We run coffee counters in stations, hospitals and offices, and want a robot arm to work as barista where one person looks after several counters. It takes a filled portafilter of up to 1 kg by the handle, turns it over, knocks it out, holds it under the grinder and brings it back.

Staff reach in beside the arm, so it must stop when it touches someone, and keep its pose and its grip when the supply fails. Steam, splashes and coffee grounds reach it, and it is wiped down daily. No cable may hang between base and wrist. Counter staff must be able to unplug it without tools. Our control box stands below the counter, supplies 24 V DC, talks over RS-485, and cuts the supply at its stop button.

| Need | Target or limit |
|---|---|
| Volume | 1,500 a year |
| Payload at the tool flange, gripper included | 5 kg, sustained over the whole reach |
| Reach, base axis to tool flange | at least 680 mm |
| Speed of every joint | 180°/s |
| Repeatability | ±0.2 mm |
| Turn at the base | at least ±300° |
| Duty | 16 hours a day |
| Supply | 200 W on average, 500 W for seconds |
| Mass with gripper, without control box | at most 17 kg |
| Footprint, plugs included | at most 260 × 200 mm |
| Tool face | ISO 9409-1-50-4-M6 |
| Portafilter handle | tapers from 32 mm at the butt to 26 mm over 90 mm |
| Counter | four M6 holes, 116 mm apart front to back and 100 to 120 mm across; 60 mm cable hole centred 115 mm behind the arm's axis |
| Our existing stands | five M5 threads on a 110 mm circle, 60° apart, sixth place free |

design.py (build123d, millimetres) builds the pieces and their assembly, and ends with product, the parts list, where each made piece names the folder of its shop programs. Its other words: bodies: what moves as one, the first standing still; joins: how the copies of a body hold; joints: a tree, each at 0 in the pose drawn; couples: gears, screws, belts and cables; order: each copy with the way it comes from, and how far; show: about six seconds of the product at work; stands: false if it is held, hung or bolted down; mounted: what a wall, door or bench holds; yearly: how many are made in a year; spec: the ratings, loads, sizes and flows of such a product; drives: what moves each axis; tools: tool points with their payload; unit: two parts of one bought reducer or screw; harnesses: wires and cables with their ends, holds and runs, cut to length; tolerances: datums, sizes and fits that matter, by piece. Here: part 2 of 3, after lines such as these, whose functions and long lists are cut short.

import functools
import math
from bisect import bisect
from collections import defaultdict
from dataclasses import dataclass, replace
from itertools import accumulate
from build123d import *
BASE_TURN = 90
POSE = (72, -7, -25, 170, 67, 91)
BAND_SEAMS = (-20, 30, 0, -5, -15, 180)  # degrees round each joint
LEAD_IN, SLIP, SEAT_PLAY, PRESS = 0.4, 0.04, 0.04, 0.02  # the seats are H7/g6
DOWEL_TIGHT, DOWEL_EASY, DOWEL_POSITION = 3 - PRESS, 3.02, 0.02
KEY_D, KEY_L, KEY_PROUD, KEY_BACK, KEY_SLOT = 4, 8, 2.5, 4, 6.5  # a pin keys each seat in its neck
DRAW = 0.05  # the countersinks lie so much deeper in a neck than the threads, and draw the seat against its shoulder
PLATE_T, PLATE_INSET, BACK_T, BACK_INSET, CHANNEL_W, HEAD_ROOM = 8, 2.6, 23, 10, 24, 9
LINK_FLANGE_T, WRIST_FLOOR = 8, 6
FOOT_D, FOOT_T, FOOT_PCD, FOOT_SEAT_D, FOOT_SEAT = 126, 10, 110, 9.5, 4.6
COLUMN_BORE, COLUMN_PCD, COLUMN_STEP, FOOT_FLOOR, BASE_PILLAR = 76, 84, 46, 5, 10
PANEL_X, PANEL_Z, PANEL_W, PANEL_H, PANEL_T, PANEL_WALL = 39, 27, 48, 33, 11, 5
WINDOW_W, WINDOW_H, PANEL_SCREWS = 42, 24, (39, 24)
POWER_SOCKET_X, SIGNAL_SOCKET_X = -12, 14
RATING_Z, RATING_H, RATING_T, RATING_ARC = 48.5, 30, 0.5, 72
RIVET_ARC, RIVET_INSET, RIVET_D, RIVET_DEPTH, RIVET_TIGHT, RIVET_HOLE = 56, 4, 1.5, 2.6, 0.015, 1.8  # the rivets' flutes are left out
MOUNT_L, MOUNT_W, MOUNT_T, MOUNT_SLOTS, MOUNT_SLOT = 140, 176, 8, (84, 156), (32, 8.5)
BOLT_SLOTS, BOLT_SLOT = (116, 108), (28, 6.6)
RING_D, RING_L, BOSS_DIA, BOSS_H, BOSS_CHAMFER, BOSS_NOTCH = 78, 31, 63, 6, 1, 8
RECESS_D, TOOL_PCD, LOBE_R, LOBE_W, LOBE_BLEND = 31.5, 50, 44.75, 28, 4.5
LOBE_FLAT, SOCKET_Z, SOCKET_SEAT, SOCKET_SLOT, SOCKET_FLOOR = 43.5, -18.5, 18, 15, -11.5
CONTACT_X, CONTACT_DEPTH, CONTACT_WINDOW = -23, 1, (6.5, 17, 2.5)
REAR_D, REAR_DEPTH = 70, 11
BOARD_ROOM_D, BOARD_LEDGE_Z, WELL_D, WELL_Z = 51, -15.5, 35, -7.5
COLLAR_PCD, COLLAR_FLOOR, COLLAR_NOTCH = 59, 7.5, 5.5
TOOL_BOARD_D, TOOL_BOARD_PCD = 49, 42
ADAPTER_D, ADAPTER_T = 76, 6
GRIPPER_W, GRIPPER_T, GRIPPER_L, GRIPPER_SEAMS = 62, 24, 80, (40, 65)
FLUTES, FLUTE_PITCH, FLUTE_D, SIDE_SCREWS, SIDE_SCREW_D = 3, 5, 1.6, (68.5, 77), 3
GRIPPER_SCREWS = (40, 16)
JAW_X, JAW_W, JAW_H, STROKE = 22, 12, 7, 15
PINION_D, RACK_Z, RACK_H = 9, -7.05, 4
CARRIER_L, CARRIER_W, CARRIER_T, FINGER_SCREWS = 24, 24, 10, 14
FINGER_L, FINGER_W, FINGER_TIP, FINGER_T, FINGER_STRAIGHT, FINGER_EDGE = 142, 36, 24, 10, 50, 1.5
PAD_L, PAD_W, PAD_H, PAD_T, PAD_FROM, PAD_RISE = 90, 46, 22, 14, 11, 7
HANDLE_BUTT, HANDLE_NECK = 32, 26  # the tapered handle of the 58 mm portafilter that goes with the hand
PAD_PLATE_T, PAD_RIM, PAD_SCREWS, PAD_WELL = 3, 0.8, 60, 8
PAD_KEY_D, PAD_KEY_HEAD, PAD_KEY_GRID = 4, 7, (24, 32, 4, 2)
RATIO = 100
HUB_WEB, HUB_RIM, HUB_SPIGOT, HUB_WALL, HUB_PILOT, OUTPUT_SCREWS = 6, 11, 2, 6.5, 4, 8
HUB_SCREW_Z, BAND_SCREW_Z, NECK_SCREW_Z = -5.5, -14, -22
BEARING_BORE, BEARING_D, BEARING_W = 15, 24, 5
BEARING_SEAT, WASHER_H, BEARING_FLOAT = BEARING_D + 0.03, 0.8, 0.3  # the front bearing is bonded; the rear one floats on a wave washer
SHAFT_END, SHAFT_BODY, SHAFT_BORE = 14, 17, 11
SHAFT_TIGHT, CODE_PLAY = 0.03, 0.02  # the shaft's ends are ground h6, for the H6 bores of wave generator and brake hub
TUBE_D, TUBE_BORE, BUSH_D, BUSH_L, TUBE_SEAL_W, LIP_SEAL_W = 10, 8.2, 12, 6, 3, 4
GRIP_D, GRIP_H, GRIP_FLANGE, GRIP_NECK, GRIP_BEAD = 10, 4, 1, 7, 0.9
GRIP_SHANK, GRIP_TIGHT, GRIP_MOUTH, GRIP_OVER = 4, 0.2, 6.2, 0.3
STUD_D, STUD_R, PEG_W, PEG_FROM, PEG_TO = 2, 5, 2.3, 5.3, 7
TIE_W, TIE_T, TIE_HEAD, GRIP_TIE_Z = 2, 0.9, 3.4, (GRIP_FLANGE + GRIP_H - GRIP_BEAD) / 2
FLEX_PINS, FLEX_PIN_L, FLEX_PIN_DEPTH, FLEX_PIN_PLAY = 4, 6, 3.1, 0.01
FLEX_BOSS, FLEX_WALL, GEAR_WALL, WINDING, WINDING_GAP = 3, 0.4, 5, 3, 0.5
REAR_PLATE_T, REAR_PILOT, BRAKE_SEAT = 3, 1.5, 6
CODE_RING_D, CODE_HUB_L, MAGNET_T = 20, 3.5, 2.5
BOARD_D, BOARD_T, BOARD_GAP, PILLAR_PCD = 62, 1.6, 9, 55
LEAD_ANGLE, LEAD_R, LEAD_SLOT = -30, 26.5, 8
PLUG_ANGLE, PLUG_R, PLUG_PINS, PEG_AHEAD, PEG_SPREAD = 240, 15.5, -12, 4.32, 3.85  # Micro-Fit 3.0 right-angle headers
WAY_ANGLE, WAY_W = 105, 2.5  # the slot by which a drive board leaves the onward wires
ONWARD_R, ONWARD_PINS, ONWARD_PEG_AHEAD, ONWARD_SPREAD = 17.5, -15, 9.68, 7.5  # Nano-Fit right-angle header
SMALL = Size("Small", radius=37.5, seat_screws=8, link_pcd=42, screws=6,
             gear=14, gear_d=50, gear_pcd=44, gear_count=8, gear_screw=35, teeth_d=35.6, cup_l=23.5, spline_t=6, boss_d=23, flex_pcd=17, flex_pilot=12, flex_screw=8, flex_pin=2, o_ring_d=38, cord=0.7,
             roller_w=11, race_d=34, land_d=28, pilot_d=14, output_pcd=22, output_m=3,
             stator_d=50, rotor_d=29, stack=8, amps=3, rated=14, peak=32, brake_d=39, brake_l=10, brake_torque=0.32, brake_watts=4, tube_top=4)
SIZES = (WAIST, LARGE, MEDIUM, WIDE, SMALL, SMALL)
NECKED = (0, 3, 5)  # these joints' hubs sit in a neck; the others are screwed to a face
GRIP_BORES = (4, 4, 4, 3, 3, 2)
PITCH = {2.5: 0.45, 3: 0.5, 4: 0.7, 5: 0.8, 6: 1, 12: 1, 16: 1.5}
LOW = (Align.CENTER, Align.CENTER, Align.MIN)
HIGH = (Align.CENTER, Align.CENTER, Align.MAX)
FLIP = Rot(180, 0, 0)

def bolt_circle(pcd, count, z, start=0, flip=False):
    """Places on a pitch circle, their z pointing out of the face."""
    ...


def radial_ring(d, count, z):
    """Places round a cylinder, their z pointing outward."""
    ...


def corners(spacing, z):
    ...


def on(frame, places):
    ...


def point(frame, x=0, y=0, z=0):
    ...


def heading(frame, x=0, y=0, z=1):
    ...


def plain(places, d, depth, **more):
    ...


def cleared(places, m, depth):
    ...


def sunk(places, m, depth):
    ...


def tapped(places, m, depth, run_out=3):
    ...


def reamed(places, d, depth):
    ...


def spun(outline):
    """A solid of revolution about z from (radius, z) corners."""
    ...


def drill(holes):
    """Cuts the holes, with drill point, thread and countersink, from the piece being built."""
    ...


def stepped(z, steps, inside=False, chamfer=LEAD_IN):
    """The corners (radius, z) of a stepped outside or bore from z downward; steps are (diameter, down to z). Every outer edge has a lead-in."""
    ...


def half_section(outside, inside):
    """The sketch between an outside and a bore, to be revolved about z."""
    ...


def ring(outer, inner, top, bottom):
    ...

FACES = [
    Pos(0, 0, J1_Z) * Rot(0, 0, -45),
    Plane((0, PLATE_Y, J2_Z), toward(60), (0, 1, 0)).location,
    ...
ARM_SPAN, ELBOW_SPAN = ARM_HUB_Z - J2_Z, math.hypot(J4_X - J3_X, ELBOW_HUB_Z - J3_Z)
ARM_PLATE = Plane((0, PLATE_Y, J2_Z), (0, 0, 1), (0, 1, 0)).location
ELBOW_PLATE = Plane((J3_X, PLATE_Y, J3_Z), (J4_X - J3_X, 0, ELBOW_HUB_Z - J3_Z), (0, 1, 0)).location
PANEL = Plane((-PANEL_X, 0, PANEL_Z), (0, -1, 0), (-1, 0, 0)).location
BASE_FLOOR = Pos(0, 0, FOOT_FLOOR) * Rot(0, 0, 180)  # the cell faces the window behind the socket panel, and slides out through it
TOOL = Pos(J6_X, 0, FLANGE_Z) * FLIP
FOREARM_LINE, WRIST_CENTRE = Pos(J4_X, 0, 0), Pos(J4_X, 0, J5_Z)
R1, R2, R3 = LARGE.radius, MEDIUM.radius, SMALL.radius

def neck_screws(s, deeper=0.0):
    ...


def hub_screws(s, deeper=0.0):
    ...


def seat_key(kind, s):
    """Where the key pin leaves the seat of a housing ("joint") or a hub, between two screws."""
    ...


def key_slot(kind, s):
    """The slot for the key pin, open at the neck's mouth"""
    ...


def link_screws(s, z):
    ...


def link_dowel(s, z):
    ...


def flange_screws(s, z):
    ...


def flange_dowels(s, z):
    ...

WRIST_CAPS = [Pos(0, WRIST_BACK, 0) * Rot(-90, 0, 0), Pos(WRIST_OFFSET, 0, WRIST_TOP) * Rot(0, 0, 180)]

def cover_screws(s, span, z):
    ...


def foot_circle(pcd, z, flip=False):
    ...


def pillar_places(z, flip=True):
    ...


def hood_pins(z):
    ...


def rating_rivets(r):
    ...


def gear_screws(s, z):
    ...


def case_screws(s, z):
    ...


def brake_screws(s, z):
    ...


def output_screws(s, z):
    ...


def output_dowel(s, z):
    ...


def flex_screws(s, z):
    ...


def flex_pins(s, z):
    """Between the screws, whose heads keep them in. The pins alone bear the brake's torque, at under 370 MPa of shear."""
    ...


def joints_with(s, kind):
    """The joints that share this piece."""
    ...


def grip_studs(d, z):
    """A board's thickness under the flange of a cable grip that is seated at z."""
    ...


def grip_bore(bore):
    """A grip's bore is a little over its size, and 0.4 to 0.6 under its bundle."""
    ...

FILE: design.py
def make_cable_grip(bore):
    """A tie round its neck squeezes it onto the wires. Its two studs snap into the cable tube's cross holes, or under the drive board, where the peg stands in the slot."""
    r, neck = (TUBE_BORE + GRIP_TIGHT) / 2, GRIP_NECK / 2
    with BuildPart() as grip:  # the knife slit opposite the peg is left out
        head = [(neck + 0.7, GRIP_H - 0.1), (neck + 0.7, GRIP_H - GRIP_BEAD + 0.1), (neck, GRIP_H - GRIP_BEAD), (neck, GRIP_FLANGE), (GRIP_D / 2, GRIP_FLANGE), (GRIP_D / 2, 0)]
        revolve(half_section([*head, (r, 0), (r, LEAD_IN - GRIP_SHANK), (r - LEAD_IN, -GRIP_SHANK)], grip_bore(bore)), Axis.Z)
        with Locations(grip_studs(2 * STUD_R, 0)):
            add(spun([(0, 0), (STUD_D / 2 - LEAD_IN, 0), (STUD_D / 2, -LEAD_IN), (STUD_D / 2, -1.5), (0, -1.5)]))
        with BuildSketch(Plane.XZ):
            Polygon((neck, 0), (PEG_FROM, 0), (PEG_FROM, -BOARD_T), (PEG_TO, -BOARD_T), (PEG_TO, GRIP_FLANGE), (neck, GRIP_FLANGE), align=None)
        extrude(amount=PEG_W / 2, both=True)
    return grip.part


def make_drive_board():
    with BuildPart() as board:
        with BuildSketch():
            Circle(BOARD_D / 2)
            Circle(TUBE_BORE / 2, mode=Mode.SUBTRACT)
            with PolarLocations(LEAD_R + 5, 1, -LEAD_ANGLE):
                SlotCenterToCenter(10, LEAD_SLOT, mode=Mode.SUBTRACT)
            with PolarLocations(BOARD_D / 2, 1, WAY_ANGLE):
                Rectangle(BOARD_D, WAY_W, mode=Mode.SUBTRACT)
        extrude(amount=BOARD_T)
        with Locations(pillar_places(0)):
            Hole(1.35)
        with Locations([Rot(0, 0, PLUG_ANGLE) * Pos(PLUG_R + side * PEG_SPREAD, PLUG_PINS + PEG_AHEAD) for side in (-1, 1)]):
            Hole(1.5)
        with Locations([Rot(0, 0, WAY_ANGLE) * Pos(ONWARD_R + side * ONWARD_SPREAD, ONWARD_PINS + ONWARD_PEG_AHEAD) for side in (-1, 1)]):
            Hole(0.85)
    return board.part


# ---------------------------------------------------------------- tool flange and gripper; z runs out of the flange's face

REAR_Z = REAR_DEPTH - RING_L
TOOL_SOCKET = Pos(LOBE_FLAT, 0, SOCKET_Z) * Rot(0, 90, 0)
COLLAR_KEY = Rot(0, 0, 180)


def end_ring_sketch():
    with BuildSketch() as sketch:
        Circle(LOBE_R)
        Rectangle(LOBE_R + 1, LOBE_W, align=(Align.MIN, Align.CENTER), mode=Mode.INTERSECT)
        fillet(sketch.vertices().filter_by(lambda v: v.X > 1 and abs(v.Y) > 1), LOBE_BLEND)
        Circle(RING_D / 2)
        offset(amount=LOBE_BLEND)
        offset(amount=-LOBE_BLEND)
    return sketch.sketch


def contact_window():
    with BuildSketch() as sketch, Locations((CONTACT_X, 0)):
        RectangleRounded(*CONTACT_WINDOW)
    return sketch.sketch


def socket_slot():
    with BuildSketch() as sketch, Locations((REAR_D / 4 + 4, 0)):
        RectangleRounded(REAR_D / 2 - 10, SOCKET_SLOT, 3)
    return sketch.sketch


def collar_screws(z):
    return bolt_circle(COLLAR_PCD, 4, z, 45, True) + bolt_circle(COLLAR_PCD, 1, z, 180, True)


def tool_board_screws(z):
    return bolt_circle(TOOL_BOARD_PCD, 2, z, 90, True)


def rim_screws(z):
    return bolt_circle(BOSS_DIA, 2, z, 90)


def adapter_screws(z):
    return bolt_circle(TOOL_PCD, 4, z, 45)


def tool_face_holes():
    return tapped(adapter_screws(0), 6, 10) + plain(rim_screws(-BOSS_H), 5, 11.6, tap=6, tap_depth=10, pitch=1) + reamed(bolt_circle(TOOL_PCD, 1, 0), 6, 6.6)


def tool_rear_holes():
    return tapped(collar_screws(REAR_Z), 3, 5.5) + tapped(tool_board_screws(BOARD_LEDGE_Z), 2.5, 5.5)


def tool_socket_hole():
    return tapped([TOOL_SOCKET], 12, 12.5)


def make_tool_flange():
    with BuildPart() as flange:
        extrude(Pos(0, 0, -RING_L) * end_ring_sketch(), RING_L - BOSS_H, dir=(0, 0, 1))
        add(ring(BOSS_DIA, RECESS_D, 0, -BOSS_H))
        chamfer(flange.edges().group_by(Axis.Z)[-1], BOSS_CHAMFER)
        with Locations(rim_screws(0)):
            Cylinder(BOSS_NOTCH / 2, BOSS_H, align=HIGH, mode=Mode.SUBTRACT)
        extrude(contact_window(), -CONTACT_DEPTH, mode=Mode.SUBTRACT)
        for d, floor in ((REAR_D, REAR_Z), (BOARD_ROOM_D, BOARD_LEDGE_Z), (WELL_D, WELL_Z)):
            add(ring(d, 0, floor, -RING_L), mode=Mode.SUBTRACT)
        with Locations(TOOL_SOCKET):
            Cylinder(SOCKET_SEAT / 2, 3, align=LOW, mode=Mode.SUBTRACT)
        extrude(Pos(0, 0, SOCKET_FLOOR) * socket_slot(), REAR_Z - SOCKET_FLOOR, mode=Mode.SUBTRACT)
        drill(tool_face_holes() + tool_rear_holes() + tool_socket_hole())
    return flange.part


def collar_outline():
    """In the sixth joint's frame."""
    return (stepped(REAR_DEPTH, [(REAR_D - SLIP, -0.2), (SMALL.turning_neck_d, -HUB_RIM)], chamfer=0.3),
            stepped(REAR_DEPTH, [(BOARD_ROOM_D, REAR_DEPTH - COLLAR_FLOOR), (SMALL.seat_d - 2, 0), (SMALL.seat_d, -HUB_RIM)], True, 0.3))


def collar_holes():
    return sunk(hub_screws(SMALL, DRAW), 3, 4) + cleared([p * FLIP for p in collar_screws(REAR_DEPTH)], 3, COLLAR_FLOOR)


def make_flange_collar():
    with BuildPart() as collar:
        revolve(half_section(*collar_outline()), Axis.Z)
        with Locations((REAR_D / 2, 0, REAR_DEPTH)):
            Box(REAR_D / 2, SOCKET_SLOT, COLLAR_NOTCH, align=HIGH, mode=Mode.SUBTRACT)
        add(COLLAR_KEY * key_slot("hub", SMALL), mode=Mode.SUBTRACT)
        drill(collar_holes())
    return collar.part


def make_tool_board():
    with BuildPart() as board:
        Cylinder(TOOL_BOARD_D / 2, BOARD_T, align=LOW)
        with Locations(tool_board_screws(0)):
            Hole(1.35)
    return board.part


def adapter_outline():
    return stepped(ADAPTER_T, [(ADAPTER_D, 0), (RECESS_D - SLIP, -4)], chamfer=0.8), stepped(ADAPTER_T, [(20, -4)], True)


def gripper_screws(z):
    return [p * FLIP for p in corners(GRIPPER_SCREWS, z)]


def adapter_holes():
    return cleared(adapter_screws(ADAPTER_T), 6, ADAPTER_T) + sunk(gripper_screws(0), 3, ADAPTER_T) + reamed(bolt_circle(TOOL_PCD, 1, ADAPTER_T), 6 - PRESS, ADAPTER_T + 2)


def make_gripper_adapter():
    with BuildPart() as adapter:
        revolve(half_section(*adapter_outline()), Axis.Z)
        drill(adapter_holes())
    return adapter.part


def screw_pair(place):
    return [place * Pos(0, side * FINGER_SCREWS / 2, 0) for side in (-1, 1)]


CARRIER_END = Pos(CARRIER_L - JAW_W / 2, 0, CARRIER_T / 2) * Rot(0, 90, 0)


def carrier_holes():
    return sunk(screw_pair(Pos(0, 0, CARRIER_T)), 3, CARRIER_T) + tapped(screw_pair(CARRIER_END), 4, 9.5)


def carrier_sketch():
    with BuildSketch() as sketch, Locations(((CARRIER_L - JAW_W) / 2, 0)):
        RectangleRounded(CARRIER_L, CARRIER_W, 1.5)
    return sketch.sketch


def make_finger_carrier():
    with BuildPart() as carrier:
        extrude(carrier_sketch(), CARRIER_T)
        drill(carrier_holes())
    return carrier.part


def finger_section():
    with BuildSketch(Plane.YZ) as sketch:
        with BuildLine():
            Polyline((-FINGER_W / 2, FINGER_EDGE), (-FINGER_W / 2, 0), (FINGER_W / 2, 0), (FINGER_W / 2, FINGER_EDGE))
            ThreePointArc((FINGER_W / 2, FINGER_EDGE), (0, FINGER_T), (-FINGER_W / 2, FINGER_EDGE))
        make_face()
    return sketch.sketch


def finger_plan():
    with BuildSketch() as sketch:
        side = [(0, FINGER_W / 2 + 1), (FINGER_STRAIGHT, FINGER_W / 2 + 1), (FINGER_L, FINGER_TIP / 2)]
        Polygon(*[(x, -y) for x, y in side], *side[::-1], align=None)
        fillet(sketch.vertices().group_by(Axis.X)[-1], 4)
    return sketch.sketch


def pad_seats():
    """One row for the near jaw's pad, one for the far jaw's."""
    return [Pos(PAD_FROM + PAD_L / 2, 0, 0) * FLIP * Pos(0, side * PAD_RISE, 0) for side in (1, -1)]


def pad_screws(z):
    return [Pos(side * PAD_SCREWS / 2, 0, z) for side in (-1, 1)]


FINGER_SEAT, FINGER_SEAT_D = Pos(CARRIER_T / 2, 0, 4), 8


def finger_holes():
    return cleared(screw_pair(FINGER_SEAT), 4, 4) + tapped([p for seat in pad_seats() for p in on(seat, pad_screws(0))], 3, 6, 2)


def make_finger():
    """Along x, its gripping face down."""
    with BuildPart() as finger:
        extrude(finger_section(), FINGER_L, dir=(1, 0, 0))
        extrude(finger_plan(), FINGER_T + 1, mode=Mode.INTERSECT)
        with Locations(screw_pair(FINGER_SEAT)):
            Cylinder(FINGER_SEAT_D / 2, FINGER_T, align=LOW, mode=Mode.SUBTRACT)
        drill(finger_holes())
    return finger.part


def pad_keys():
    return [place * FLIP for place in GridLocations(*PAD_KEY_GRID).local_locations]


def pad_sketch(inset=0.0):
    with BuildSketch() as sketch:
        RectangleRounded(PAD_L - 2 * inset, PAD_W - 2 * inset, 3.5 - inset)
    return sketch.sketch


def pad_plate_holes():
    return sunk(pad_screws(PAD_PLATE_T), 3, PAD_PLATE_T) + plain(pad_keys(), PAD_KEY_D, PAD_PLATE_T + 2, countersink=PAD_KEY_HEAD)


def make_pad_plate():
    """It backs the whole pad, and is screwed to the finger."""
    with BuildPart() as plate:
        extrude(pad_sketch(), PAD_PLATE_T)
        drill(pad_plate_holes())
    return plate.part


def make_handle_pad():
    """Moulded onto its primed plate, and riveted to it through the countersunk holes. Hollowed to the handle's taper, butt toward the wrist: there the pair opens to 52 and shuts to 22."""
    with BuildPart() as pad:
        extrude(Pos(0, 0, PAD_PLATE_T) * pad_sketch(PAD_RIM), PAD_H - PAD_PLATE_T, taper=5)
        with Locations((0, 0, PAD_T + HANDLE_BUTT / 2)):
            Cone(HANDLE_BUTT / 2, HANDLE_NECK / 2, PAD_L, rotation=(0, 90, 180), mode=Mode.SUBTRACT)
        with Locations(pad_screws(PAD_PLATE_T)):
            Cone(PAD_WELL / 2, PAD_WELL / 2 + 0.4, PAD_H, align=LOW, mode=Mode.SUBTRACT)
        with Locations(pad_keys()):
            add(spun([(0, 0), (PAD_KEY_HEAD / 2, 0), (PAD_KEY_D / 2, (PAD_KEY_D - PAD_KEY_HEAD) / 2), (PAD_KEY_D / 2, -PAD_PLATE_T), (0, -PAD_PLATE_T)]))
    return pad.part


# ---------------------------------------------------------------- bought parts

def hex_socket(across, top, depth):
    add(Pos(0, 0, top) * Solid.extrude(Face(Wire.make_polygon([Vector(across / math.sqrt(3), 0).rotate(Axis.Z, 60 * k) for k in range(6)])), (0, 0, -depth)), mode=Mode.SUBTRACT)


def shank(m, length):
    return [(m / 2, 0.12 * m - length), (0.38 * m, -length), (0, -length)]


def make_cap_screw(m, length):
    head, key = {2.5: (4.5, 2), 3: (5.5, 2.5), 4: (7, 3), 5: (8.5, 4), 6: (10, 5)}[m]
    with BuildPart() as screw:
        add(spun([(0, m), (head / 2 - 0.08 * m, m), (head / 2, 0.9 * m), (head / 2, 0), (m / 2, 0), *shank(m, length)]))
        hex_socket(key, m, 0.55 * m)
    return screw.part


def make_sunk_screw(m, length):
    with BuildPart() as screw:
        add(spun([(0, 0), (1.12 * m, 0), (m / 2, -0.62 * m), *shank(m, length)]))
        hex_socket(2.5 if m > 3 else 2, 0, 0.44 * m)
    return screw.part


def make_band_screw():
    with BuildPart() as screw:
        add(spun([(0, 1.4), (1, 1.4), (1.7, 1), (2.15, 0.56), (2.35, 0.2), (2.35, 0), (1.25, 0), *shank(2.5, 5)]))
        hex_socket(1.5, 1.4, 0.9)
    return screw.part


def make_tapping_screw():
    with BuildPart() as screw:
        add(spun([(0, 0), (3.36, 0), (1.45, -1.91), (1.45, -14), (0.3, -16), (0, -16)]))
        hex_socket(2, 0, 1.3)
    return screw.part


def make_set_screw():
    with BuildPart() as screw:
        add(spun([(0, 0), (1.25, 0), *shank(2.5, 3)]))
        hex_socket(1.3, 0, 1.2)
    return screw.part


def make_drive_rivet():
    with BuildPart() as rivet:
        r = (RIVET_D + RIVET_TIGHT) / 2
        add(spun([(0, 0.8), (0.6, 0.7), (1.1, 0.4), (1.3, 0), (r, 0), (r, -2.6), (r - 0.15, -3), (0, -3)]))
    return rivet.part


def make_bearing_outer():
    with BuildPart() as outer:
        add(ring(BEARING_D, 18, BEARING_W, 0))
        for z in (0.3, BEARING_W):
            add(ring(BEARING_D - 3, 0, z, z - 0.3), mode=Mode.SUBTRACT)
    return outer.part


def make_bearing_inner():
    return make_sleeve(17.9, BEARING_BORE, BEARING_W)


def make_dowel(d, length):
    with BuildPart() as dowel:
        Cylinder(d / 2, length, align=LOW)
        chamfer(dowel.edges().filter_by(GeomType.CIRCLE), d / 10)
    return dowel.part


def make_pillar(length):
    with BuildPart() as pillar:
        with BuildSketch():
            RegularPolygon(2, 6, major_radius=False, rotation=30)
        extrude(amount=length)
        Cylinder(1.25, 4, align=HIGH)
        add(ring(2.5, 0, length, length - 4.2), mode=Mode.SUBTRACT)
    return pillar.part


def make_sleeve(outer, inner, length):
    with BuildPart() as sleeve:
        add(ring(outer, inner, length, 0))
    return sleeve.part


def raceway(s, gap):
    """The vee in which the crossed rollers run."""
    r, vee = s.race_d / 2 + gap, s.race_d / 20
    return [(r, s.race_z + vee), (r + vee, s.race_z), (r, s.race_z - vee), (r, s.roller_z)]


def roller_inner_holes(s):
    tip = 1.5 * PITCH[s.output_m]
    return (tapped(output_screws(s, -HUB_WEB), s.output_m, 6 + tip, 1.5) + tapped(flex_screws(s, s.roller_z), s.output_m, s.flex_screw - FLEX_BOSS + tip)
            + reamed(output_dowel(s, -HUB_WEB), DOWEL_TIGHT, 3) + reamed(flex_pins(s, s.roller_z), s.flex_pin - PRESS, FLEX_PIN_DEPTH))


def make_roller_inner(s):
    """Its pilots centre the output hub in front and the flexspline behind."""
    top, end = HUB_PILOT - HUB_WEB, s.roller_z - 2
    with BuildPart() as inner:
        front = stepped(top, [(s.pilot_d - PRESS, -HUB_WEB), (s.land_d, -HUB_WEB - LIP_SEAL_W - 1.3), (s.race_d, s.roller_z)], chamfer=0.3)[:-2]
        r = (s.flex_pilot - PRESS) / 2
        revolve(half_section([*front, *raceway(s, 0), (r, s.roller_z), (r, end + 0.3), (r - 0.3, end)], stepped(top, [(TUBE_D + SLIP, end)], True, 0.3)), Axis.Z)
        drill(roller_inner_holes(s))
    return inner.part


def o_ring_groove(s, bottom):
    return ring(s.o_ring_d + 2.4 * s.cord, s.o_ring_d - 0.4 * s.cord, bottom + s.groove, bottom)


def make_roller_outer(s):
    top, r = -HUB_WEB - 1, (s.gear_d - SLIP) / 2
    with BuildPart() as outer:
        outside = [(s.gear_pcd / 2 - 3, top), (s.gear_pcd / 2 - 3, s.head_z), (r, s.head_z), (r, s.roller_z)]
        revolve(half_section(outside, [(s.seal_d / 2, top), (s.seal_d / 2, top - LIP_SEAL_W), (s.race_d / 2 + 0.04, top - LIP_SEAL_W), *raceway(s, 0.04)]), Axis.Z)
        add(o_ring_groove(s, s.roller_z), mode=Mode.SUBTRACT)
        drill(cleared(gear_screws(s, s.head_z), 3, s.roller_w))
    return outer.part


def make_lip_seal(shaft, bore, width):
    """Drawn as fitted; free, it is 0.2 larger outside and 0.8 smaller at the lip"""
    lip, rim = shaft / 2, bore / 2
    t = (rim - lip) / 4
    with BuildPart() as seal:
        add(spun([(rim, width), (rim, 0), (rim - t, 0), (rim - t, width - t), (lip + 1.8 * t, width - t), (lip + t, 0.3), (lip, 0.8), (lip + t, width)]))
    return seal.part


def make_circular_spline(s):
    with BuildPart() as spline:
        add(ring(s.gear_d - SLIP, s.teeth_d + 0.4, s.wall_z + s.spline_t, s.wall_z))
        add([o_ring_groove(s, z) for z in (s.wall_z, s.wall_z + s.spline_t - s.groove)], mode=Mode.SUBTRACT)
        drill(cleared(gear_screws(s, s.wall_z + s.spline_t), 3, s.spline_t))
    return spline.part


def make_o_ring(s):
    with BuildPart() as o_ring:
        Torus((s.o_ring_d + s.cord) / 2, s.cord / 2)
    return o_ring.part


def make_flexspline(s):
    """A thin diaphragm between boss and wall lets the cup go oval."""
    with BuildPart() as cup:
        add(ring(s.teeth_d, s.teeth_d - 2 * FLEX_WALL, s.roller_z - 1, s.wall_z + 0.5))
        add(ring(s.teeth_d, s.flex_pcd, s.roller_z - 1, s.roller_z - 1 - FLEX_WALL))
        add(ring(s.boss_d, s.flex_pilot, s.roller_z, s.roller_z - FLEX_BOSS))
        drill(cleared(flex_screws(s, s.roller_z - FLEX_BOSS), s.output_m, FLEX_BOSS) + reamed(flex_pins(s, s.roller_z - FLEX_BOSS), s.flex_pin + FLEX_PIN_PLAY, FLEX_BOSS + 1))
    return cup.part


def make_wave_generator(s):
    """Its hub holds the front bearing against the shaft's shoulder, stands out beyond the shaft, and takes the seal that runs on the cable tube."""
    top = s.wall_z + s.spline_t
    with BuildPart() as cam:
        add(ring(s.teeth_d - 2 * FLEX_WALL - 0.2, SHAFT_END, top, s.wall_z + 0.5))
        add(ring(SHAFT_END + 4, SHAFT_END, top + TUBE_SEAL_W, s.motor_z + BEARING_W))
        add(ring(s.teeth_d - 4, s.teeth_d - 10, top, top - 1), mode=Mode.SUBTRACT)
    return cam.part


def make_stator(s):
    with BuildPart() as stator:
        add(ring(s.stator_d - SLIP, s.rotor_d + 1, s.stack_z, s.stack_z - s.stack))
        add(ring(s.stator_d - 4, s.rotor_d + 3, s.stack_z + WINDING, s.stack_z - s.stack - WINDING))
        ends = stator.edges().filter_by(GeomType.CIRCLE).group_by(Axis.Z)
        chamfer(ends[0] + ends[-1], 1)
    return stator.part


def make_rotor(s):
    with BuildPart() as rotor:
        add(ring(s.rotor_d, SHAFT_BODY, s.stack_z, s.stack_z - s.stack))
    return rotor.part


def make_brake_body(s):
    with BuildPart() as brake:
        add(ring(s.brake_d, SHAFT_END + 6, 0, -s.brake_l))
        add(ring(s.brake_pcd - 4, 0, -1.4, -3.6), mode=Mode.SUBTRACT)
        with Locations(brake_screws(s, -s.brake_l)):
            CounterBoreHole(1.45, 2.5, s.brake_l - BRAKE_SEAT)
    return brake.part


def make_brake_disc(s):
    with BuildPart() as disc:
        add(ring(SHAFT_END + 5, SHAFT_END, -1, -s.brake_l - 0.5))
        add(ring(s.brake_pcd - 5, SHAFT_END, -1.5, -3.5))
    return disc.part


CODE_SCREW = radial_ring(CODE_RING_D + SHAFT_TIGHT, 1, -CODE_HUB_L / 2)


def code_ring_holes():
    return tapped(CODE_SCREW, 2.5, 4)


def make_motor_code_ring():
    """The joint's only magnet: two poles, on a hub with a set screw. It keeps the tube's bush in."""
    with BuildPart() as code:
        add(ring(CODE_RING_D, SHAFT_END + SHAFT_TIGHT + CODE_PLAY, 0, -CODE_HUB_L))
        add(ring(CODE_RING_D, SHAFT_BORE, -CODE_HUB_L, -CODE_HUB_L - MAGNET_T))
        drill(code_ring_holes())
    return code.part


def make_tube_bush():
    with BuildPart() as bush:
        revolve(half_section(stepped(BUSH_L, [(BUSH_D + PRESS, 0)], chamfer=0.3), stepped(BUSH_L, [(TUBE_D + 0.1, 0)], True, 0.3)), Axis.Z)
    return bush.part


def make_grip_tie():
    """Drawn tight, into the grip's neck."""
    d = GRIP_NECK - 0.2
    with BuildPart() as tie:
        add(ring(d + 2 * TIE_T, d, TIE_W / 2, -TIE_W / 2))
        with Locations((0, d / 2 + TIE_T - 0.1, -TIE_W / 2)):
            Box(TIE_HEAD, TIE_HEAD, TIE_HEAD, align=(Align.CENTER, Align.MIN, Align.MIN))
    return tie.part


def make_tie_mount():
    with BuildPart() as mount:
        with BuildSketch(), Locations((0, 3.5)):
            RectangleRounded(9, 15, 1.5)
        extrude(amount=2)
        Box(9, 5, 6, align=LOW)
        with Locations((0, 0, 2)):
            Box(5, 5, 2.5, align=LOW, mode=Mode.SUBTRACT)
        with Locations((0, 7)):
            Hole(1.7)
    return mount.part


def make_socket(m, behind):
    """An M12 panel socket that screws in from the front."""
    with BuildPart() as socket:
        Cylinder(m / 2, behind, align=HIGH)
        with BuildSketch():
            RegularPolygon(m / 2 + 1, 6, major_radius=False, rotation=30)
        extrude(amount=2)
        add(ring(12, 9, 7, 2))
    return socket.part


def make_angled_plug():
    with BuildPart() as plug:
        add(ring(15, 12, 7, 2.5))
        add(ring(15, 0, 10, 7))
        add(ring(13, 0, 23, 10))
        fillet(plug.edges().sort_by(Axis.Z)[-1], 3)
        with Locations(Pos(0, 0, 16) * Rot(-90, 0, 0)):
            Cone(5, 3.5, 24, align=LOW)
    return plug.part


def gripper_holes():
    return tapped(gripper_screws(0), 3, 7.5)


def make_gripper_body():
    with BuildPart() as body:
        Box(GRIPPER_W, GRIPPER_T, GRIPPER_L, align=LOW)
        chamfer(body.edges().filter_by(Axis.Z), 1.5)
        with Locations((0, 0, GRIPPER_L)):
            Box(2 * JAW_X + JAW_W, 10.1, 3, align=HIGH, mode=Mode.SUBTRACT)
        with Locations((0, 0, GRIPPER_L - 3)):
            Box(2 * JAW_X + JAW_W, 16.1, 8.1, align=HIGH, mode=Mode.SUBTRACT)
        drill(gripper_holes() + plain([Pos(0, 0, GRIPPER_L + RACK_Z - RACK_H)], 4.05, 12.5))
        for side in radial_ring(GRIPPER_W, 2, GRIPPER_L / 2):
            drill(plain(on(side, corners((GRIPPER_L - 16, 16), 0)), 3, 4) + plain(on(side, corners((GRIPPER_L - 5, 16), 0)[:2]), 2, 2))
        with Locations([place for z in SIDE_SCREWS for place in radial_ring(GRIPPER_W, 2, z)]):
            add(ring(SIDE_SCREW_D + 0.6, SIDE_SCREW_D, 0, -0.8), mode=Mode.SUBTRACT)
            hex_socket(1.3, 0, 0.8)
        with GridLocations(GRIPPER_W, FLUTE_PITCH, 2, FLUTES):
            Cylinder(FLUTE_D / 2, GRIPPER_SEAMS[0], align=LOW, mode=Mode.SUBTRACT)
        with BuildSketch(*(Plane.XY.offset(z) for z in GRIPPER_SEAMS)):
            Rectangle(GRIPPER_W, GRIPPER_T)
            Rectangle(GRIPPER_W - 0.6, GRIPPER_T - 0.6, mode=Mode.SUBTRACT)
        extrude(amount=0.4, mode=Mode.SUBTRACT)
    return body.part


def jaw_holes():
    return tapped(screw_pair(Pos(0, 0, JAW_H)), 3, JAW_H)


def make_gripper_jaw():
    with BuildPart() as jaw:
        with Locations((0, 0, 0.05)):
            Box(JAW_W, CARRIER_W, JAW_H - 0.05, align=LOW)
        drill(jaw_holes())
        with Locations((0, 0, 0.05)):
            Box(JAW_W, 10, 4, align=HIGH)
        with Locations((0, 0, -3.05)):
            Box(JAW_W, 16, 3.9, align=HIGH)
        with Locations((0, PINION_D / 2 + 1.75, -6)):
            Box(JAW_W, 3.5, 2, align=HIGH)
        with Locations((-10, PINION_D / 2 + 1.75, RACK_Z)):
            Box(JAW_W + 20, 3.5, RACK_H, align=HIGH)  # rack
    return jaw.part


def make_gripper_pinion():
    with BuildPart() as pinion:
        Cylinder(PINION_D / 2 - 0.05, RACK_H, align=HIGH)
        Cylinder(2, RACK_H + 12, align=HIGH)
    return pinion.part


# ---------------------------------------------------------------- where every copy stands, and the steps that put it there

LINKS = ("base", "shoulder", "upper arm", "elbow", "forearm", "wrist", "flange")
FRAME = {"base": Pos(0, 0, MOUNT_T) * Rot(0, 0, BASE_TURN)}
for before, link, face, angle in zip(LINKS, LINKS[1:], FACES, POSE):
    FRAME[link] = FRAME[before] * face * Rot(0, 0, angle) * face.inverse()
FRAME |= {f"rotor {k + 1}": FRAME[LINKS[k]] for k in range(6)} | dict.fromkeys(("pinion", "near jaw", "far jaw"), FRAME["flange"])
PLACES, GRIPS, BODIES, JOINS = defaultdict(list), defaultdict(list), {body: [] for body in FRAME}, []


def put(piece, body, places, way=1, travel=40, along=None):
    """Sets copies of a piece on a body, at places of the zero pose; they come in along their own z, or that of another place."""
    steps = []
    for place in places if isinstance(places, list) else [places]:
        PLACES[piece].append(FRAME[body] * place)
        BODIES[body].append(copy := f"{piece}-{len(PLACES[piece])}")
        side = heading(FRAME[body] * (place if along is None else along), z=way)
        if steps and math.dist(steps[-1]["from"], side) < 1e-4:
            steps[-1]["put"].append(copy)
        else:
            steps.append({"put": [copy], "from": side, "travel": travel})
    return steps


def together(steps):
    return [steps[0] | {"put": [copy for step in steps for copy in step["put"]]}]


def group(name, steps, body, place, way=1, travel=60):
    return [{"group": name, "steps": steps}, {"put": ["@" + name], "from": heading(FRAME[body] * place, z=way), "travel": travel}]


def join(one, other, how):
    """Joins the latest copies of two pieces."""
    JOINS.append([f"{one}-{len(PLACES[one])}", f"{other}-{len(PLACES[other])}", how])


def placed(piece, shape):
    return [place * shape for place in PLACES[piece]]


def let_in(places):
    """Countersunk heads lie just under the face."""
    return [place * Pos(0, 0, -0.2) for place in places]


def sized(k, piece):
    """The copy of a sized piece in joint k."""
    return f"{SIZES[k].piece(piece)}-{sum(other <= k for other in joints_with(SIZES[k], piece))}"


def board_place(k):
    return FACES[k] * Pos(0, 0, SIZES[k].board_z) * FLIP


def key_pin(kind, k, body, seat):
    steps = put(f"Dowel {KEY_D}x{KEY_L}", body, FACES[k] * seat_key(kind, SIZES[k]) * Pos(0, 0, KEY_PROUD - KEY_L), travel=15)
    join(f"Dowel {KEY_D}x{KEY_L}", seat, "press")
    return steps

def joint_module(k):
    """A joint, built and tested on the bench with its onward harness. The board unplugs and leaves the wires by its slot; for gear or brake, the contacts are drawn from the plug."""
    s, face, fixed, out, rotor, n = SIZES[k], FACES[k], LINKS[k], LINKS[k + 1], f"rotor {k + 1}", k + 1
    own, grip = s.piece, f"Cable grip {GRIP_BORES[k]}"
    level = lambda z: face * Pos(0, 0, z)
    o_ring = lambda z, side: put(own("O-ring"), fixed, level(z + side * s.groove / 2), -side)

    def ball_bearing(z, way):
        steps = together(put("Bearing outer ring", fixed, level(z), way) + put("Bearing inner ring", rotor, level(z), way))
        join("Bearing inner ring", own("rotor shaft"), "press")
        return steps

    steps = put(own("housing"), fixed, face) + key_pin("joint", k, fixed, own("housing")) + put(own("stator"), fixed, face, -1)
    steps += group(f"rotor {n}", put(own("rotor shaft"), rotor, face) + put(own("rotor"), rotor, face, -1, 60) + ball_bearing(s.motor_z, 1), fixed, face, -1)
    join("Bearing outer ring", own("housing"), "glue")
    steps += put(own("rear plate"), fixed, face, -1) + put("Screw M2.5x10", fixed, on(face, case_screws(s, s.brake_z)))
    steps += ball_bearing(s.brake_z + WASHER_H, -1) + put("Wave washer", fixed, level(s.brake_z), -1)
    steps += together(put(own("brake body"), fixed, level(s.brake_z), -1) + put(own("brake disc"), rotor, level(s.brake_z), -1))
    steps += put("Screw M2.5x10", fixed, on(face, brake_screws(s, s.brake_z - BRAKE_SEAT)))
    steps += put(own("wave generator"), rotor, face, travel=50) + put("Tube seal", rotor, level(s.wall_z + s.spline_t + TUBE_SEAL_W) * FLIP, -1)
    motor = group(f"motor unit {n}", steps, fixed, face, -1, 120)
    spline = group(f"circular spline {n}", put(own("circular spline"), fixed, face) + o_ring(s.wall_z, 1) + o_ring(s.wall_z + s.spline_t, -1), fixed, face, -1, 100)
    bearing = together(put(own("roller bearing outer"), fixed, face) + put(own("roller bearing inner"), out, face)) + put(own("lip seal"), fixed, level(-HUB_WEB - 1 - LIP_SEAL_W))
    bearing += put("Dowel 3x10", out, on(face, output_dowel(s, -HUB_WEB - 3)))
    for place in on(face, flex_pins(s, s.roller_z + FLEX_PIN_DEPTH)):
        bearing += put(own("flexspline pin"), out, place, travel=15)
        join(own("flexspline pin"), own("roller bearing inner"), "press")
    bearing += put(own("flexspline"), out, face, -1)
    bearing += put(f"Screw M{s.output_m}x{s.flex_screw}", out, on(face, flex_screws(s, s.roller_z - FLEX_BOSS))) + put(own("cable tube"), out, face, -1, 100)
    # The gear stands on its output face, the O-rings held by grease. Its splines are meshed while the cup is round; the wave generator goes in last, turning slowly with the brake open
    steps = bearing + o_ring(s.roller_z, 1) + put(own("gear spacer"), fixed, face, -1, 100) + spline + motor
    steps += put(f"Screw M3x{s.gear_screw}", fixed, on(face, gear_screws(s, s.head_z)), travel=50)
    hub = put(own("output hub"), out, face, travel=60)
    steps += group(f"hub {n}", hub + key_pin("hub", k, out, own("output hub")), fixed, face) if k in NECKED else hub
    steps += put(f"Screw M{s.output_m}x14", out, on(face, output_screws(s, HUB_SPIGOT)))
    steps += put("Tube bush", rotor, level(s.ring_z - CODE_HUB_L), -1) + put("Motor code ring", rotor, level(s.ring_z), -1) + put("Set screw", rotor, on(level(s.ring_z), CODE_SCREW), travel=25)
    steps += put(own("board pillar"), fixed, on(face, pillar_places(s.brake_z))) + put("Drive board", fixed, board_place(k))
    steps += put("Screw M2.5x5", fixed, on(face, pillar_places(s.board_z - BOARD_T)))
    ties = []
    for body, place, seat in ((fixed, board_place(k) * Pos(0, 0, BOARD_T) * Rot(0, 0, WAY_ANGLE), "Drive board"), (out, level(s.tube_top), own("cable tube"))):
        steps += put(grip, body, place, travel=15)
        GRIPS[k] += steps[-1]["put"]
        ties += [{"put": put("Grip tie", body, place * Pos(0, 0, GRIP_TIE_Z) * Rot(0, 0, -30))[0]["put"], "in_place": "tied"}]
        join(grip, seat, "snap")
        join("Grip tie", grip, "tie")
    for piece, seat in ((own("wave generator"), "rotor shaft"), (own("brake disc"), "rotor shaft"), ("Tube bush", "rotor shaft"), ("Tube seal", "wave generator"),
                        (own("lip seal"), "roller bearing outer"), ("Dowel 3x10", "roller bearing inner")):
        join(piece, own(seat), "press")
    for piece, seat in (("stator", "housing"), ("rotor", "rotor shaft"), ("cable tube", "roller bearing inner")):
        join(own(piece), own(seat), "glue")
    return steps + ties


def plate_steps(k, name, place, span, link, origin):
    """A side plate on its cast link, built aside."""
    s, body, far = SIZES[k], LINKS[k + 1], place * Pos(span, 0, 0)
    steps = put(link, body, origin)
    for seat in flange_dowels(s, -6):
        steps += put("Dowel 3x10", body, far * seat)
        join("Dowel 3x10", link, "press")
    steps += put(f"{name} plate", body, place) + put("Screw M4x16", body, on(far, flange_screws(s, PLATE_T)))
    steps += put("Tie mount", body, place * Pos(span / 2, 0, PLATE_T)) + put("Screw M3x6", body, place * Pos(span / 2, 7, PLATE_T + 2))
    return group(f"{body} link", steps, body, place)


def into_neck(k):
    """Joint k's module is plugged to the harness that hangs out of the link before it, and slides in."""
    return group(f"joint {k + 1}", MODULES[k], LINKS[k], FACES[k], travel=130) + put("Sunk screw M3x8", LINKS[k], let_in(on(FACES[k], neck_screws(SIZES[k]))), travel=15)


def over_hub(k, link):
    """The link's neck goes over joint k's hub, and the band over both rows of screws."""
    return link + put("Sunk screw M3x8", LINKS[k + 1], let_in(on(FACES[k], hub_screws(SIZES[k]))), travel=15) + band_steps(k)


def onto_hub(k, link, floor):
    """The link is screwed to the face of joint k's hub."""
    s, body = SIZES[k], LINKS[k + 1]
    dowel = put("Dowel 3x10", body, on(FACES[k], link_dowel(s, -5)))
    JOINS.append([*dowel[0]["put"], sized(k, "output hub"), "press"])
    return band_steps(k) + dowel + link + put(f"Screw M4x{floor + HUB_WEB}", body, on(FACES[k], link_screws(s, floor)))


def band_steps(k):
    place = FACES[k] * Rot(0, 0, BAND_SEAMS[k])
    band = put(f"Band J{k + 1}", LINKS[k], place)
    return [{"put": band[0]["put"], "in_place": "opened"}] + put("Band screw", LINKS[k], on(place, radial_ring(2 * SIZES[k].radius, 1, BAND_SCREW_Z)), travel=12)


MODULES = [joint_module(k) for k in range(6)]
TOOL_BOARD = TOOL * Pos(0, 0, BOARD_LEDGE_Z) * FLIP
BASE_BOARD = BASE_FLOOR * Pos(0, 0, BASE_PILLAR)
GRIPPER = TOOL * Pos(0, 0, ADAPTER_T)

# The arm grows from the base toward the flange, so that each finished harness is plugged into the next joint before that goes into its neck.
# Screws are class 12.9 (countersunk 10.9), and all that go into metal take medium thread locker, which also seals the gear's through holes.
SOCKETS = put("Socket panel", "base", PANEL) + put("Power socket", "base", PANEL * Pos(POWER_SOCKET_X, 0, PANEL_T)) + put("Signal socket", "base", PANEL * Pos(SIGNAL_SOCKET_X, 0, PANEL_T))
FOOT = put("Foot", "base", Pos()) + put("Base pillar", "base", on(BASE_FLOOR, pillar_places(0, False))) + put("Base board", "base", BASE_BOARD)
FOOT += put("Screw M2.5x5", "base", on(BASE_BOARD, pillar_places(BOARD_T, False)))
END = put("Tool flange", "flange", TOOL) + put("Tool board", "flange", TOOL_BOARD) + put("Screw M2.5x6", "flange", on(TOOL, tool_board_screws(BOARD_LEDGE_Z - BOARD_T)))
END += put("Tool socket", "flange", TOOL * TOOL_SOCKET) + put("Flange collar", "flange", TOOL * Pos(0, 0, -RING_L), -1)
END += put("Screw M3x12", "flange", on(TOOL, collar_screws(REAR_Z - COLLAR_FLOOR)))

ORDER = put("Base column", "base", Pos()) + put("Rating plate", "base", Pos(), along=PANEL)
for place in rating_rivets(R1 + RATING_T):
    ORDER += put("Drive rivet", "base", place, travel=10)
    join("Drive rivet", "Base column", "press")
ORDER += group("sockets", SOCKETS, "base", PANEL) + put("Sunk screw M3x16", "base", let_in(on(PANEL, corners(PANEL_SCREWS, PANEL_T))))
ORDER += into_neck(0) + group("foot", FOOT, "base", Pos(), -1) + put("Sunk screw M4x20", "base", let_in(foot_circle(COLUMN_PCD, 0, True)))
COUNTER_BOLTS = put("Counter bolt", "base", corners(BOLT_SLOTS, 0), travel=30)
ORDER += put("Mounting plate", "base", Pos(), -1) + put("Screw M5x12", "base", foot_circle(FOOT_PCD, FOOT_SEAT), travel=25) + COUNTER_BOLTS
ORDER += over_hub(0, put("Shoulder", "shoulder", Pos(), 1, 60, FACES[0]))
ORDER += into_neck(1) + onto_hub(1, plate_steps(1, "Arm", ARM_PLATE, ARM_SPAN, "Upper arm", Pos()), PLATE_T)
ORDER += into_neck(2) + onto_hub(2, plate_steps(2, "Elbow", ELBOW_PLATE, ELBOW_SPAN, "Elbow", FOREARM_LINE), PLATE_T)
ORDER += into_neck(3) + over_hub(3, put("Forearm", "forearm", FOREARM_LINE, 1, 50, FACES[3]))
ORDER += into_neck(4) + onto_hub(4, put("Wrist", "wrist", WRIST_CENTRE, 1, 60, FACES[4]), WRIST_FLOOR)
ORDER += into_neck(5) + over_hub(5, group("end flange", END, "flange", TOOL))
for k, name, place, span in ((1, "Arm", ARM_PLATE, ARM_SPAN), (2, "Elbow", ELBOW_PLATE, ELBOW_SPAN)):
    ORDER += [{"put": put(f"{name} cover seal", LINKS[k + 1], place)[0]["put"], "in_place": "opened"}] + put(f"{name} cover", LINKS[k + 1], place)
    ORDER += put("Tapping screw", LINKS[k + 1], let_in(on(place, cover_screws(SIZES[k], span, 0))), travel=25)
for place in WRIST_CAPS:
    ORDER += put("Wrist cap", "wrist", WRIST_CENTRE * place)
    join("Wrist cap", "Wrist", "snap")
for place in hood_pins(1 - MOUNT_T):
    ORDER += put("Dowel 3x16", "base", place)
    join("Dowel 3x16", "Mounting plate", "press")
ORDER += put("Plug hood", "base", Pos(), travel=60)
join("Plug hood", "Mounting plate", "rests")

JAWS = {body: GRIPPER * Rot(0, 0, turn) * Pos(JAW_X, 0, GRIPPER_L) for body, turn in (("near jaw", 0), ("far jaw", 180))}
PINION = GRIPPER * Pos(0, 0, GRIPPER_L + RACK_Z)
SHUT = round(math.degrees(2 * STROKE / PINION_D))
HAND = together(put("Gripper body", "flange", GRIPPER) + put("Gripper pinion", "pinion", PINION) + [step for body, jaw in JAWS.items() for step in put("Gripper jaw", body, jaw)])
HAND += put("Gripper adapter", "flange", TOOL, -1) + put("Sunk screw M3x12", "flange", let_in(on(TOOL, gripper_screws(0))))
HAND += put("Dowel 6x10", "flange", on(TOOL, bolt_circle(TOOL_PCD, 1, -5.5)), -1)
join("Dowel 6x10", "Gripper adapter", "press")
ORDER += group("hand", HAND, "flange", TOOL) + put("Screw M6x14", "flange", on(TOOL, adapter_screws(ADAPTER_T))) + put("Gripper plug", "flange", TOOL * TOOL_SOCKET)
for (body, jaw), seat in zip(JAWS.items(), pad_seats()):
    carrier = jaw * Pos(0, 0, JAW_H)
    finger = carrier * Plane((CARRIER_END.position.X, 0, 0), (0, 0, 1), (1, 0, 0)).location
    ORDER += put("Finger carrier", body, carrier) + put("Sunk screw M3x16", body, let_in(screw_pair(carrier * Pos(0, 0, CARRIER_T))))
    pad = group(f"{body} pad", put("Pad plate", body, finger * seat) + put("Handle pad", body, finger * seat), body, finger * seat, travel=15)
    join("Handle pad", "Pad plate", "overmould")
    steps = put("Finger", body, finger) + pad + put("Pad screw", body, let_in(on(finger * seat, pad_screws(PAD_PLATE_T))))
    ORDER += group(f"{body} finger", steps, body, finger) + put("Screw M4x12", body, screw_pair(finger * FINGER_SEAT))


def threads(holes):
    return [{"male": False, "d": h["tap"], "pitch": h["pitch"], "from": h["at"], "to": [a + b * h["tap_depth"] for a, b in zip(h["at"], h["along"])]} for h in holes if "tap" in h]


def thread(male, d, pitch, start, end):
    return {"male": male, "d": d, "pitch": pitch, "from": [0, 0, start], "to": [0, 0, end]}


def made(name, material, finish, **more):
    return {name: {"folder": name.lower().replace(" ", "_"), "material": material, "finish": finish, **more}}


def unit(name, material, finish, grams, **more):
    return {"bought": name, "material": material, "finish": finish, "grams": grams, **more}


def pillar(length):
    return unit(f"hexagon pillar M2.5 x {length}, male-female", "brass", "brass", round(0.12 * length, 1), threads=[thread(True, 2.5, 0.45, 0, -4), thread(False, 2.5, 0.45, length, length - 4.2)])


def hub_tolerances(s):
    """Pilot and dowel go in together, so the jig that guides the dowel hole's reamer is centred in the hub's bore."""
    seat, bore = [0, s.pilot_d / 2 + 1, -HUB_WEB], [0, s.pilot_d / 2, -HUB_PILOT]
    return {"datums": [seat, bore], "features": [{"at": at, "size": "H7", "position": DOWEL_POSITION} for at in (bore, point(output_dowel(s, -HUB_PILOT)[0]))]}


def sized_pieces(s, grams):
    """What each joint size has of its own; grams of stator, rotor, circular spline, flexspline, wave generator, the roller bearing's rings and the brake's parts."""
    motor = f"frameless brushless servo motor {s.stator_d} x {s.stack}, 24 V {s.amps} A, 3000 rpm"
    reducer = f"strain wave reducer, high-torque cup set, size {s.gear}, {RATIO}:1, bore {SHAFT_END} H6"
    roller = f"crossed roller bearing {s.gear_d} x {s.roller_w} with pilots and mounting holes"
    brake = f"spring-applied brake 24 V {s.brake_watts} W, {s.brake_torque} N m, bore {SHAFT_END} H6"
    pieces = {}
    for piece in ("housing", "output hub", "gear spacer", "rear plate"):
        pieces |= made(s.piece(piece), WROUGHT, "aluminium")
    pieces |= made(s.piece("rotor shaft"), "steel C45", "blackened steel") | made(s.piece("cable tube"), "stainless steel 304", "stainless steel")
    return pieces | {s.piece(piece): entry for piece, entry in {
        "stator": unit(motor, "steel", "copper", grams[0]), "rotor": unit(motor, "steel", "blackened steel", grams[1]),
        "circular spline": unit(reducer, "steel", "steel", grams[2]), "flexspline": unit(reducer, "steel", "steel", grams[3]), "wave generator": unit(reducer, "steel", "steel", grams[4]),
        "roller bearing outer": unit(roller, "steel", "steel", grams[5]), "roller bearing inner": unit(roller, "steel", "steel", grams[6], threads=threads(roller_inner_holes(s))),
        "brake body": unit(brake, "steel", "blackened steel", grams[7]), "brake disc": unit(brake, "steel", "steel", grams[8]), "board pillar": pillar(s.pillar_l),
        "flexspline pin": unit(f"ISO 8734 hardened dowel pin {s.flex_pin} m6 x {FLEX_PIN_L}", "steel", "steel", round(0.037 * s.flex_pin ** 2, 2)),
        "lip seal": unit(f"rotary lip seal {s.land_d} x {s.seal_d} x {LIP_SEAL_W} NBR", "rubber NBR", "black rubber", 4), "O-ring": {"bought": f"ORING {s.o_ring_d}x{s.cord}"}}.items()}


JOINT_GRAMS = {"Large": (345, 145, 100, 28, 100, 100, 185, 150, 25), "Medium": (250, 90, 62, 22, 60, 100, 105, 105, 20), "Small": (90, 25, 40, 16, 32, 55, 62, 60, 15)}
HAND_UNIT = "servo gripper with holding brake, motor and rack set, 24 V 12 W, 50 N, 30 stroke"
WROUGHT, CAST, WHITE, SILVER = "aluminium 6061-T6", "aluminium A356", "#f4f4f2 paint", "aluminium"


# ---------------------------------------------------------------- wiring
# +24V, the bridges' rail: from the control box on all four pins of the power socket, 8.3 A as a rule and 20.8 A, the box's limit, for seconds. Behind a 20 A time-lag fuse in clips
#   on the base board it runs on three AWG20 a pole (21 A) to the fourth drive, and on from there as WRIST, behind 7 A time-lag fuses, on two AWG24 (8 A) with three for the return.
# RUN, 24 V 1.8 A: from the box's stop button through the signal socket, behind a 2.5 A fuse on the base board. It alone feeds the brake coils, gate drivers and controllers,
#   and no motor can feed it back. The stop button cuts RUN and +24V, and the base board cuts RUN if +24V fails: the bridges go dead, and the six brakes and the gripper's close.
#   In work, braking energy goes back to the box.
# +12V (0.6 A) and +3V3: made from RUN on each drive board. VBAT: 3 V from the base board's cell, for the turn counters.
# Motor 1 to 6: the bridge of its own drive board, plug J3, harness "Motor n". Brake 1 to 6: that board's low-side switch, plug J4, harness "Brake n".
# Encoders: under each drive board one chip reads the motor's angle, and two latches count its turns, also while the arm is off.
# RS-485 (A, B): signal socket, base board, harnesses "Bus 1" to "Bus 7", ended on the tool board. In each it is a pair of its own, twisted at a lay of 15, without a jacket.
# Tool board: TOOL, behind a 1.1 A resetting fuse on the last drive board. Gripper: TOOL24V (0.75 A fuse) and an RS-485 port of its own (TA, TB), through the tool socket and the "Gripper lead".
# Each bus harness has a plug at both ends. On the bench its crimped contacts are fed through the joint and then clicked into the Nano-Fit housing, so no plug passes a cable tube.
TOOL_PINS = ("TOOL24V", "TOOL24V", "GND", "GND", "TA", "TB", "DO0", "DO1", "DI0", "DI1", "AI0", "AI1")
BUS_PINS = ("+24V", "+24V", "+24V", "RUN", "A", "GND", "GND", "GND", "VBAT", "B")
ONWARD_NETS = ("GND", "GND", "GND", "RUN", "VBAT", "A", "B", "+24V", "+24V", "+24V", "WRIST", "WRIST", "TOOL", "TOOL")
TOOL_BUS_PINS = ("+24V", "+24V", "A", "B", "GND", "GND")
POWER_PINS, SIGNAL_PINS = ("VIN", "GND", "GND", "VIN"), ("A", "B", "GND", "RUNIN")
MAIN_FUSE, SUPPLY_AMPS, RUN_AMPS = 20, 20.8, 1.8
# For each bus harness: the rail that feeds it, its wires' gauge, and what that rail's fuse lets through without end
BUS_FEEDS = (*[("+24V", 20, MAIN_FUSE)] * 4, *[("WRIST", 24, 7)] * 2, ("TOOL", 26, 1.1))
MOTOR_GAUGE = {"Large": 16, "Medium": 18, "Small": 22}
PAIR_D = {26: 1.7, 28: 1.5}


def way(body, frame, *points):
    return [point(FRAME[body] * frame, *p) for p in points]


def over_board(k, angle, *points):
    """Points beside the plug that lies at that angle on joint k's board: outward, along the plug, above the board."""
    return way(LINKS[k], board_place(k) * Rot(0, 0, angle), *points)


def end_on(copy, by, body, frame, at, out, **more):
    return {"on": copy, "by": by, "at": point(FRAME[body] * frame, *at), "out": heading(FRAME[body] * frame, *out), **more}


def on_drive(k, ref, **more):
    return {"board": f"Drive board-{k + 1}", "ref": ref, **more}


def motor_harness(k):
    s, body, side = SIZES[k], LINKS[k], FACES[k] * Rot(0, 0, LEAD_ANGLE)
    down = over_board(k, 0, (15, 12, 7), (20, 15, 7), (23, 13.5, 1)) + way(body, side, (LEAD_R, 0, s.board_z + 4), (LEAD_R, 0, s.brake_z - 3))
    return {
        "name": f"Motor {k + 1}", "after": sized(k, "stator"),
        "ends": {"drive": on_drive(k, "J3", after=f"Drive board-{k + 1}"),
                 "motor": end_on(sized(k, "stator"), "lead", body, side, (s.lead_r, 0, s.stack_z - s.stack - WINDING), (0, 0, -1), pitch=2.1, row=heading(FRAME[body] * side, 0, 1, 0))},
        "runs": [["drive", s.pillar_l + MOTOR_SLACK, *down, "motor"]],
        "wires": [[phase, f"drive.{n}", f"motor.{n}", f"AWG{MOTOR_GAUGE[s.name]} PTFE flex {colour}", s.amps] for n, (phase, colour) in enumerate(zip("UVW", ("yellow", "green", "blue")), 1)]}


def brake_harness(k):
    s, body, side = SIZES[k], LINKS[k], FACES[k] * Rot(0, 0, LEAD_ANGLE)
    return {
        "name": f"Brake {k + 1}", "after": sized(k, "brake body"),
        "ends": {"drive": on_drive(k, "J4", after=f"Drive board-{k + 1}"),
                 "brake": end_on(sized(k, "brake body"), "lead", body, side, (s.brake_d / 2 - 1.5, 3, s.brake_z - s.brake_l), (0, 0, -1), pitch=1, row=heading(FRAME[body] * side, 0, 1, 0))},
        "runs": [["drive", BRAKE_LENGTH, *over_board(k, 0, (27.5, 0, 4), (28.5, 6, 4), (26, 11.5, 1)), "brake"]],
        "wires": [[net, f"drive.{n}", f"brake.{n}", f"AWG26 PTFE {colour}", round(s.brake_watts / 24, 2)] for n, (net, colour) in enumerate((("RUN", "violet"), ("BRAKE", "grey")), 1)]}


def pins_of(net, pins):
    return [n for n, other in enumerate(pins, 1) if other == net]


def twisted_pair(gauge, start, end, *cores):
    """Each core: its net, and its pin at either end."""
    return {"kind": f"2xAWG{gauge} twisted pair PTFE flex", "d": PAIR_D[gauge], "from": start, "to": end,
            "cores": [[net, str(a), str(b), colour, 0.05] for (net, a, b), colour in zip(cores, ("white", "blue"))]}


def sticky_pad(link, frame, at, along):
    """It holds the harness on a link's wall, where a hand reaches in from the link's nearer end."""
    return {"by": "tape", "on": link, "at": point(frame, *at), "along": heading(frame, *along)}


def bus_harness(k):
    """Supply and bus to joint k's board (after the last joint, the tool board), through the joint before it."""
    holds, runs, body, (rail, gauge, amps) = {}, [], LINKS[k], BUS_FEEDS[k]
    if k:
        s, face = SIZES[k - 1], FRAME[body] * FACES[k - 1]
        heights = s.board_z - BOARD_T - GRIP_TIE_Z, s.tube_top + GRIP_TIE_Z
        holds = {name: {"by": grip, "at": point(face, z=z), "along": heading(face)} for name, grip, z in zip(("board", "mouth"), GRIPS[k - 1], heights)}
        runs = [["from", ONWARD_LENGTH, *over_board(k - 1, WAY_ANGLE, (15, 10.5, 6), (9, 10, 9), (3, 3.5, 12.3), (0, 0, 8.5)), "board", TWIST_SLACK + heights[1] - heights[0], "mouth"]]
    if k == 0:
        run = way(body, Pos(), (-5, -4, 22), (-7, -7, 28), (2, -13, 29), (20, -16, 28), (31, -3, 31))
    elif k == 1:
        run = way(body, Pos(), (3, 3, 205), (20, 8, 208), (28, -8, 195), (12, -26, 188), (-10, -30, 205))
    elif k in (2, 3):
        plate, span = (ARM_PLATE, ARM_SPAN) if k == 2 else (ELBOW_PLATE, ELBOW_SPAN)
        holds["tie"] = {"tie": f"Tie mount-{k - 1}", "at": point(FRAME[body] * plate, span / 2, 0, PLATE_T + 8.4), "along": heading(FRAME[body] * plate, 1, 0, 0)}
        run = [*way(body, plate, (4, 0, 14), (20, 0, 19)), "tie", LINK_LENGTHS[k - 2], *way(body, plate, (span - 22, 0, 15), (span - 3, 0, 0), (span, 0, -25))]
        if k == 2:
            holds["low pad"] = sticky_pad("Upper arm-1", FRAME[body], (0, -27.8, 400), (0, 0, 1))
            holds["pad"] = sticky_pad("Upper arm-1", FRAME[body], (16.7, -45.9, 513.8), (0.3, -0.2, 0.95))
            run += [*way(body, Pos(), (0, 15, 372), (0, -18, 378)), "low pad", ARM_LENGTH, *way(body, Pos(), (3, -27, 460)), "pad", TAIL_LENGTHS[0],
                    *way(body, Pos(), (20, -40, 530), (8, -24, 532), (-6, -10, 515), (-5, -4, 485), (12, -14, 478), (20, -26, 500))]
        else:
            holds["pad"] = sticky_pad("Elbow-1", FRAME[body] * FOREARM_LINE, (0, 42, 505.5), (0, -1, 0))
            run += ["pad", TAIL_LENGTHS[1], *way(body, FOREARM_LINE, (0, 10, 496), (-12, -10, 484), (-27, 8, 478), (-26, 42, 472), (-6, 62, 466), (14, 48, 463))]
    elif k == 4:
        holds["pad"] = sticky_pad("Forearm-1", FRAME[body] * FOREARM_LINE, (0, -84, 268), (0, 0, -1))
        run = [*way(body, FOREARM_LINE, (0, -10, 340), (0, -36, 327), (0, -66, 303)), "pad", TAIL_LENGTHS[2],
               *way(body, FOREARM_LINE, (-8, -81, 250), (-24, -76, 256), (-26, -69, 280), (-6, -63, 297), (19, -67, 287), (23, -72, 262))]
    elif k == 5:
        run = way(body, WRIST_CENTRE, (3, 27, 2), (16, 30, 10), (38, 22, 20))
    else:
        run = []
    if k < 6:
        run += over_board(k, PLUG_ANGLE, (PLUG_R, 22, 7), (PLUG_R, 12, 5.5))
    sources, pins = ONWARD_NETS if k else BUS_PINS, BUS_PINS if k < 6 else TOOL_BUS_PINS
    kinds = {"+24V": (gauge, "red", amps), "GND": (gauge, "black", min(amps + RUN_AMPS * (6 - k) / 6, SUPPLY_AMPS)), "RUN": (min(gauge + 2, 24), "violet", RUN_AMPS), "VBAT": (26, "orange", 0.001)}
    wires = []
    for net, (size, colour, load) in kinds.items():
        source = rail if net == "+24V" else net
        ways = list(zip(pins_of(source, sources), pins_of(net, pins)))
        wires += [[net if source == net else f"{source}>{net}", f"from.{a}", f"to.{b}", f"AWG{size} PTFE flex {colour}", round(load / len(ways), 3)] for a, b in ways]
    return {
        "name": f"Bus {k + 1}", "after": GRIPS[k - 1][-1] if k else "Base board-1", "holds": holds, "wires": wires,
        "cables": [twisted_pair(26, "from", "to", *((net, *pins_of(net, sources), *pins_of(net, pins)) for net in "AB"))],
        "ends": {"from": on_drive(k - 1, "J2", amps=8, fitted_in_place=True) if k else {"board": "Base board-1", "ref": "J3", "amps": 8.5},
                 "to": on_drive(k, "J1", amps=8.5) if k < 6 else {"board": "Tool board-1", "ref": "J1"}},
        "runs": [*runs, {"via": ["mouth" if k else "from", BUS_LENGTHS[k], *run, "to"], "cover": "twisted"}]}
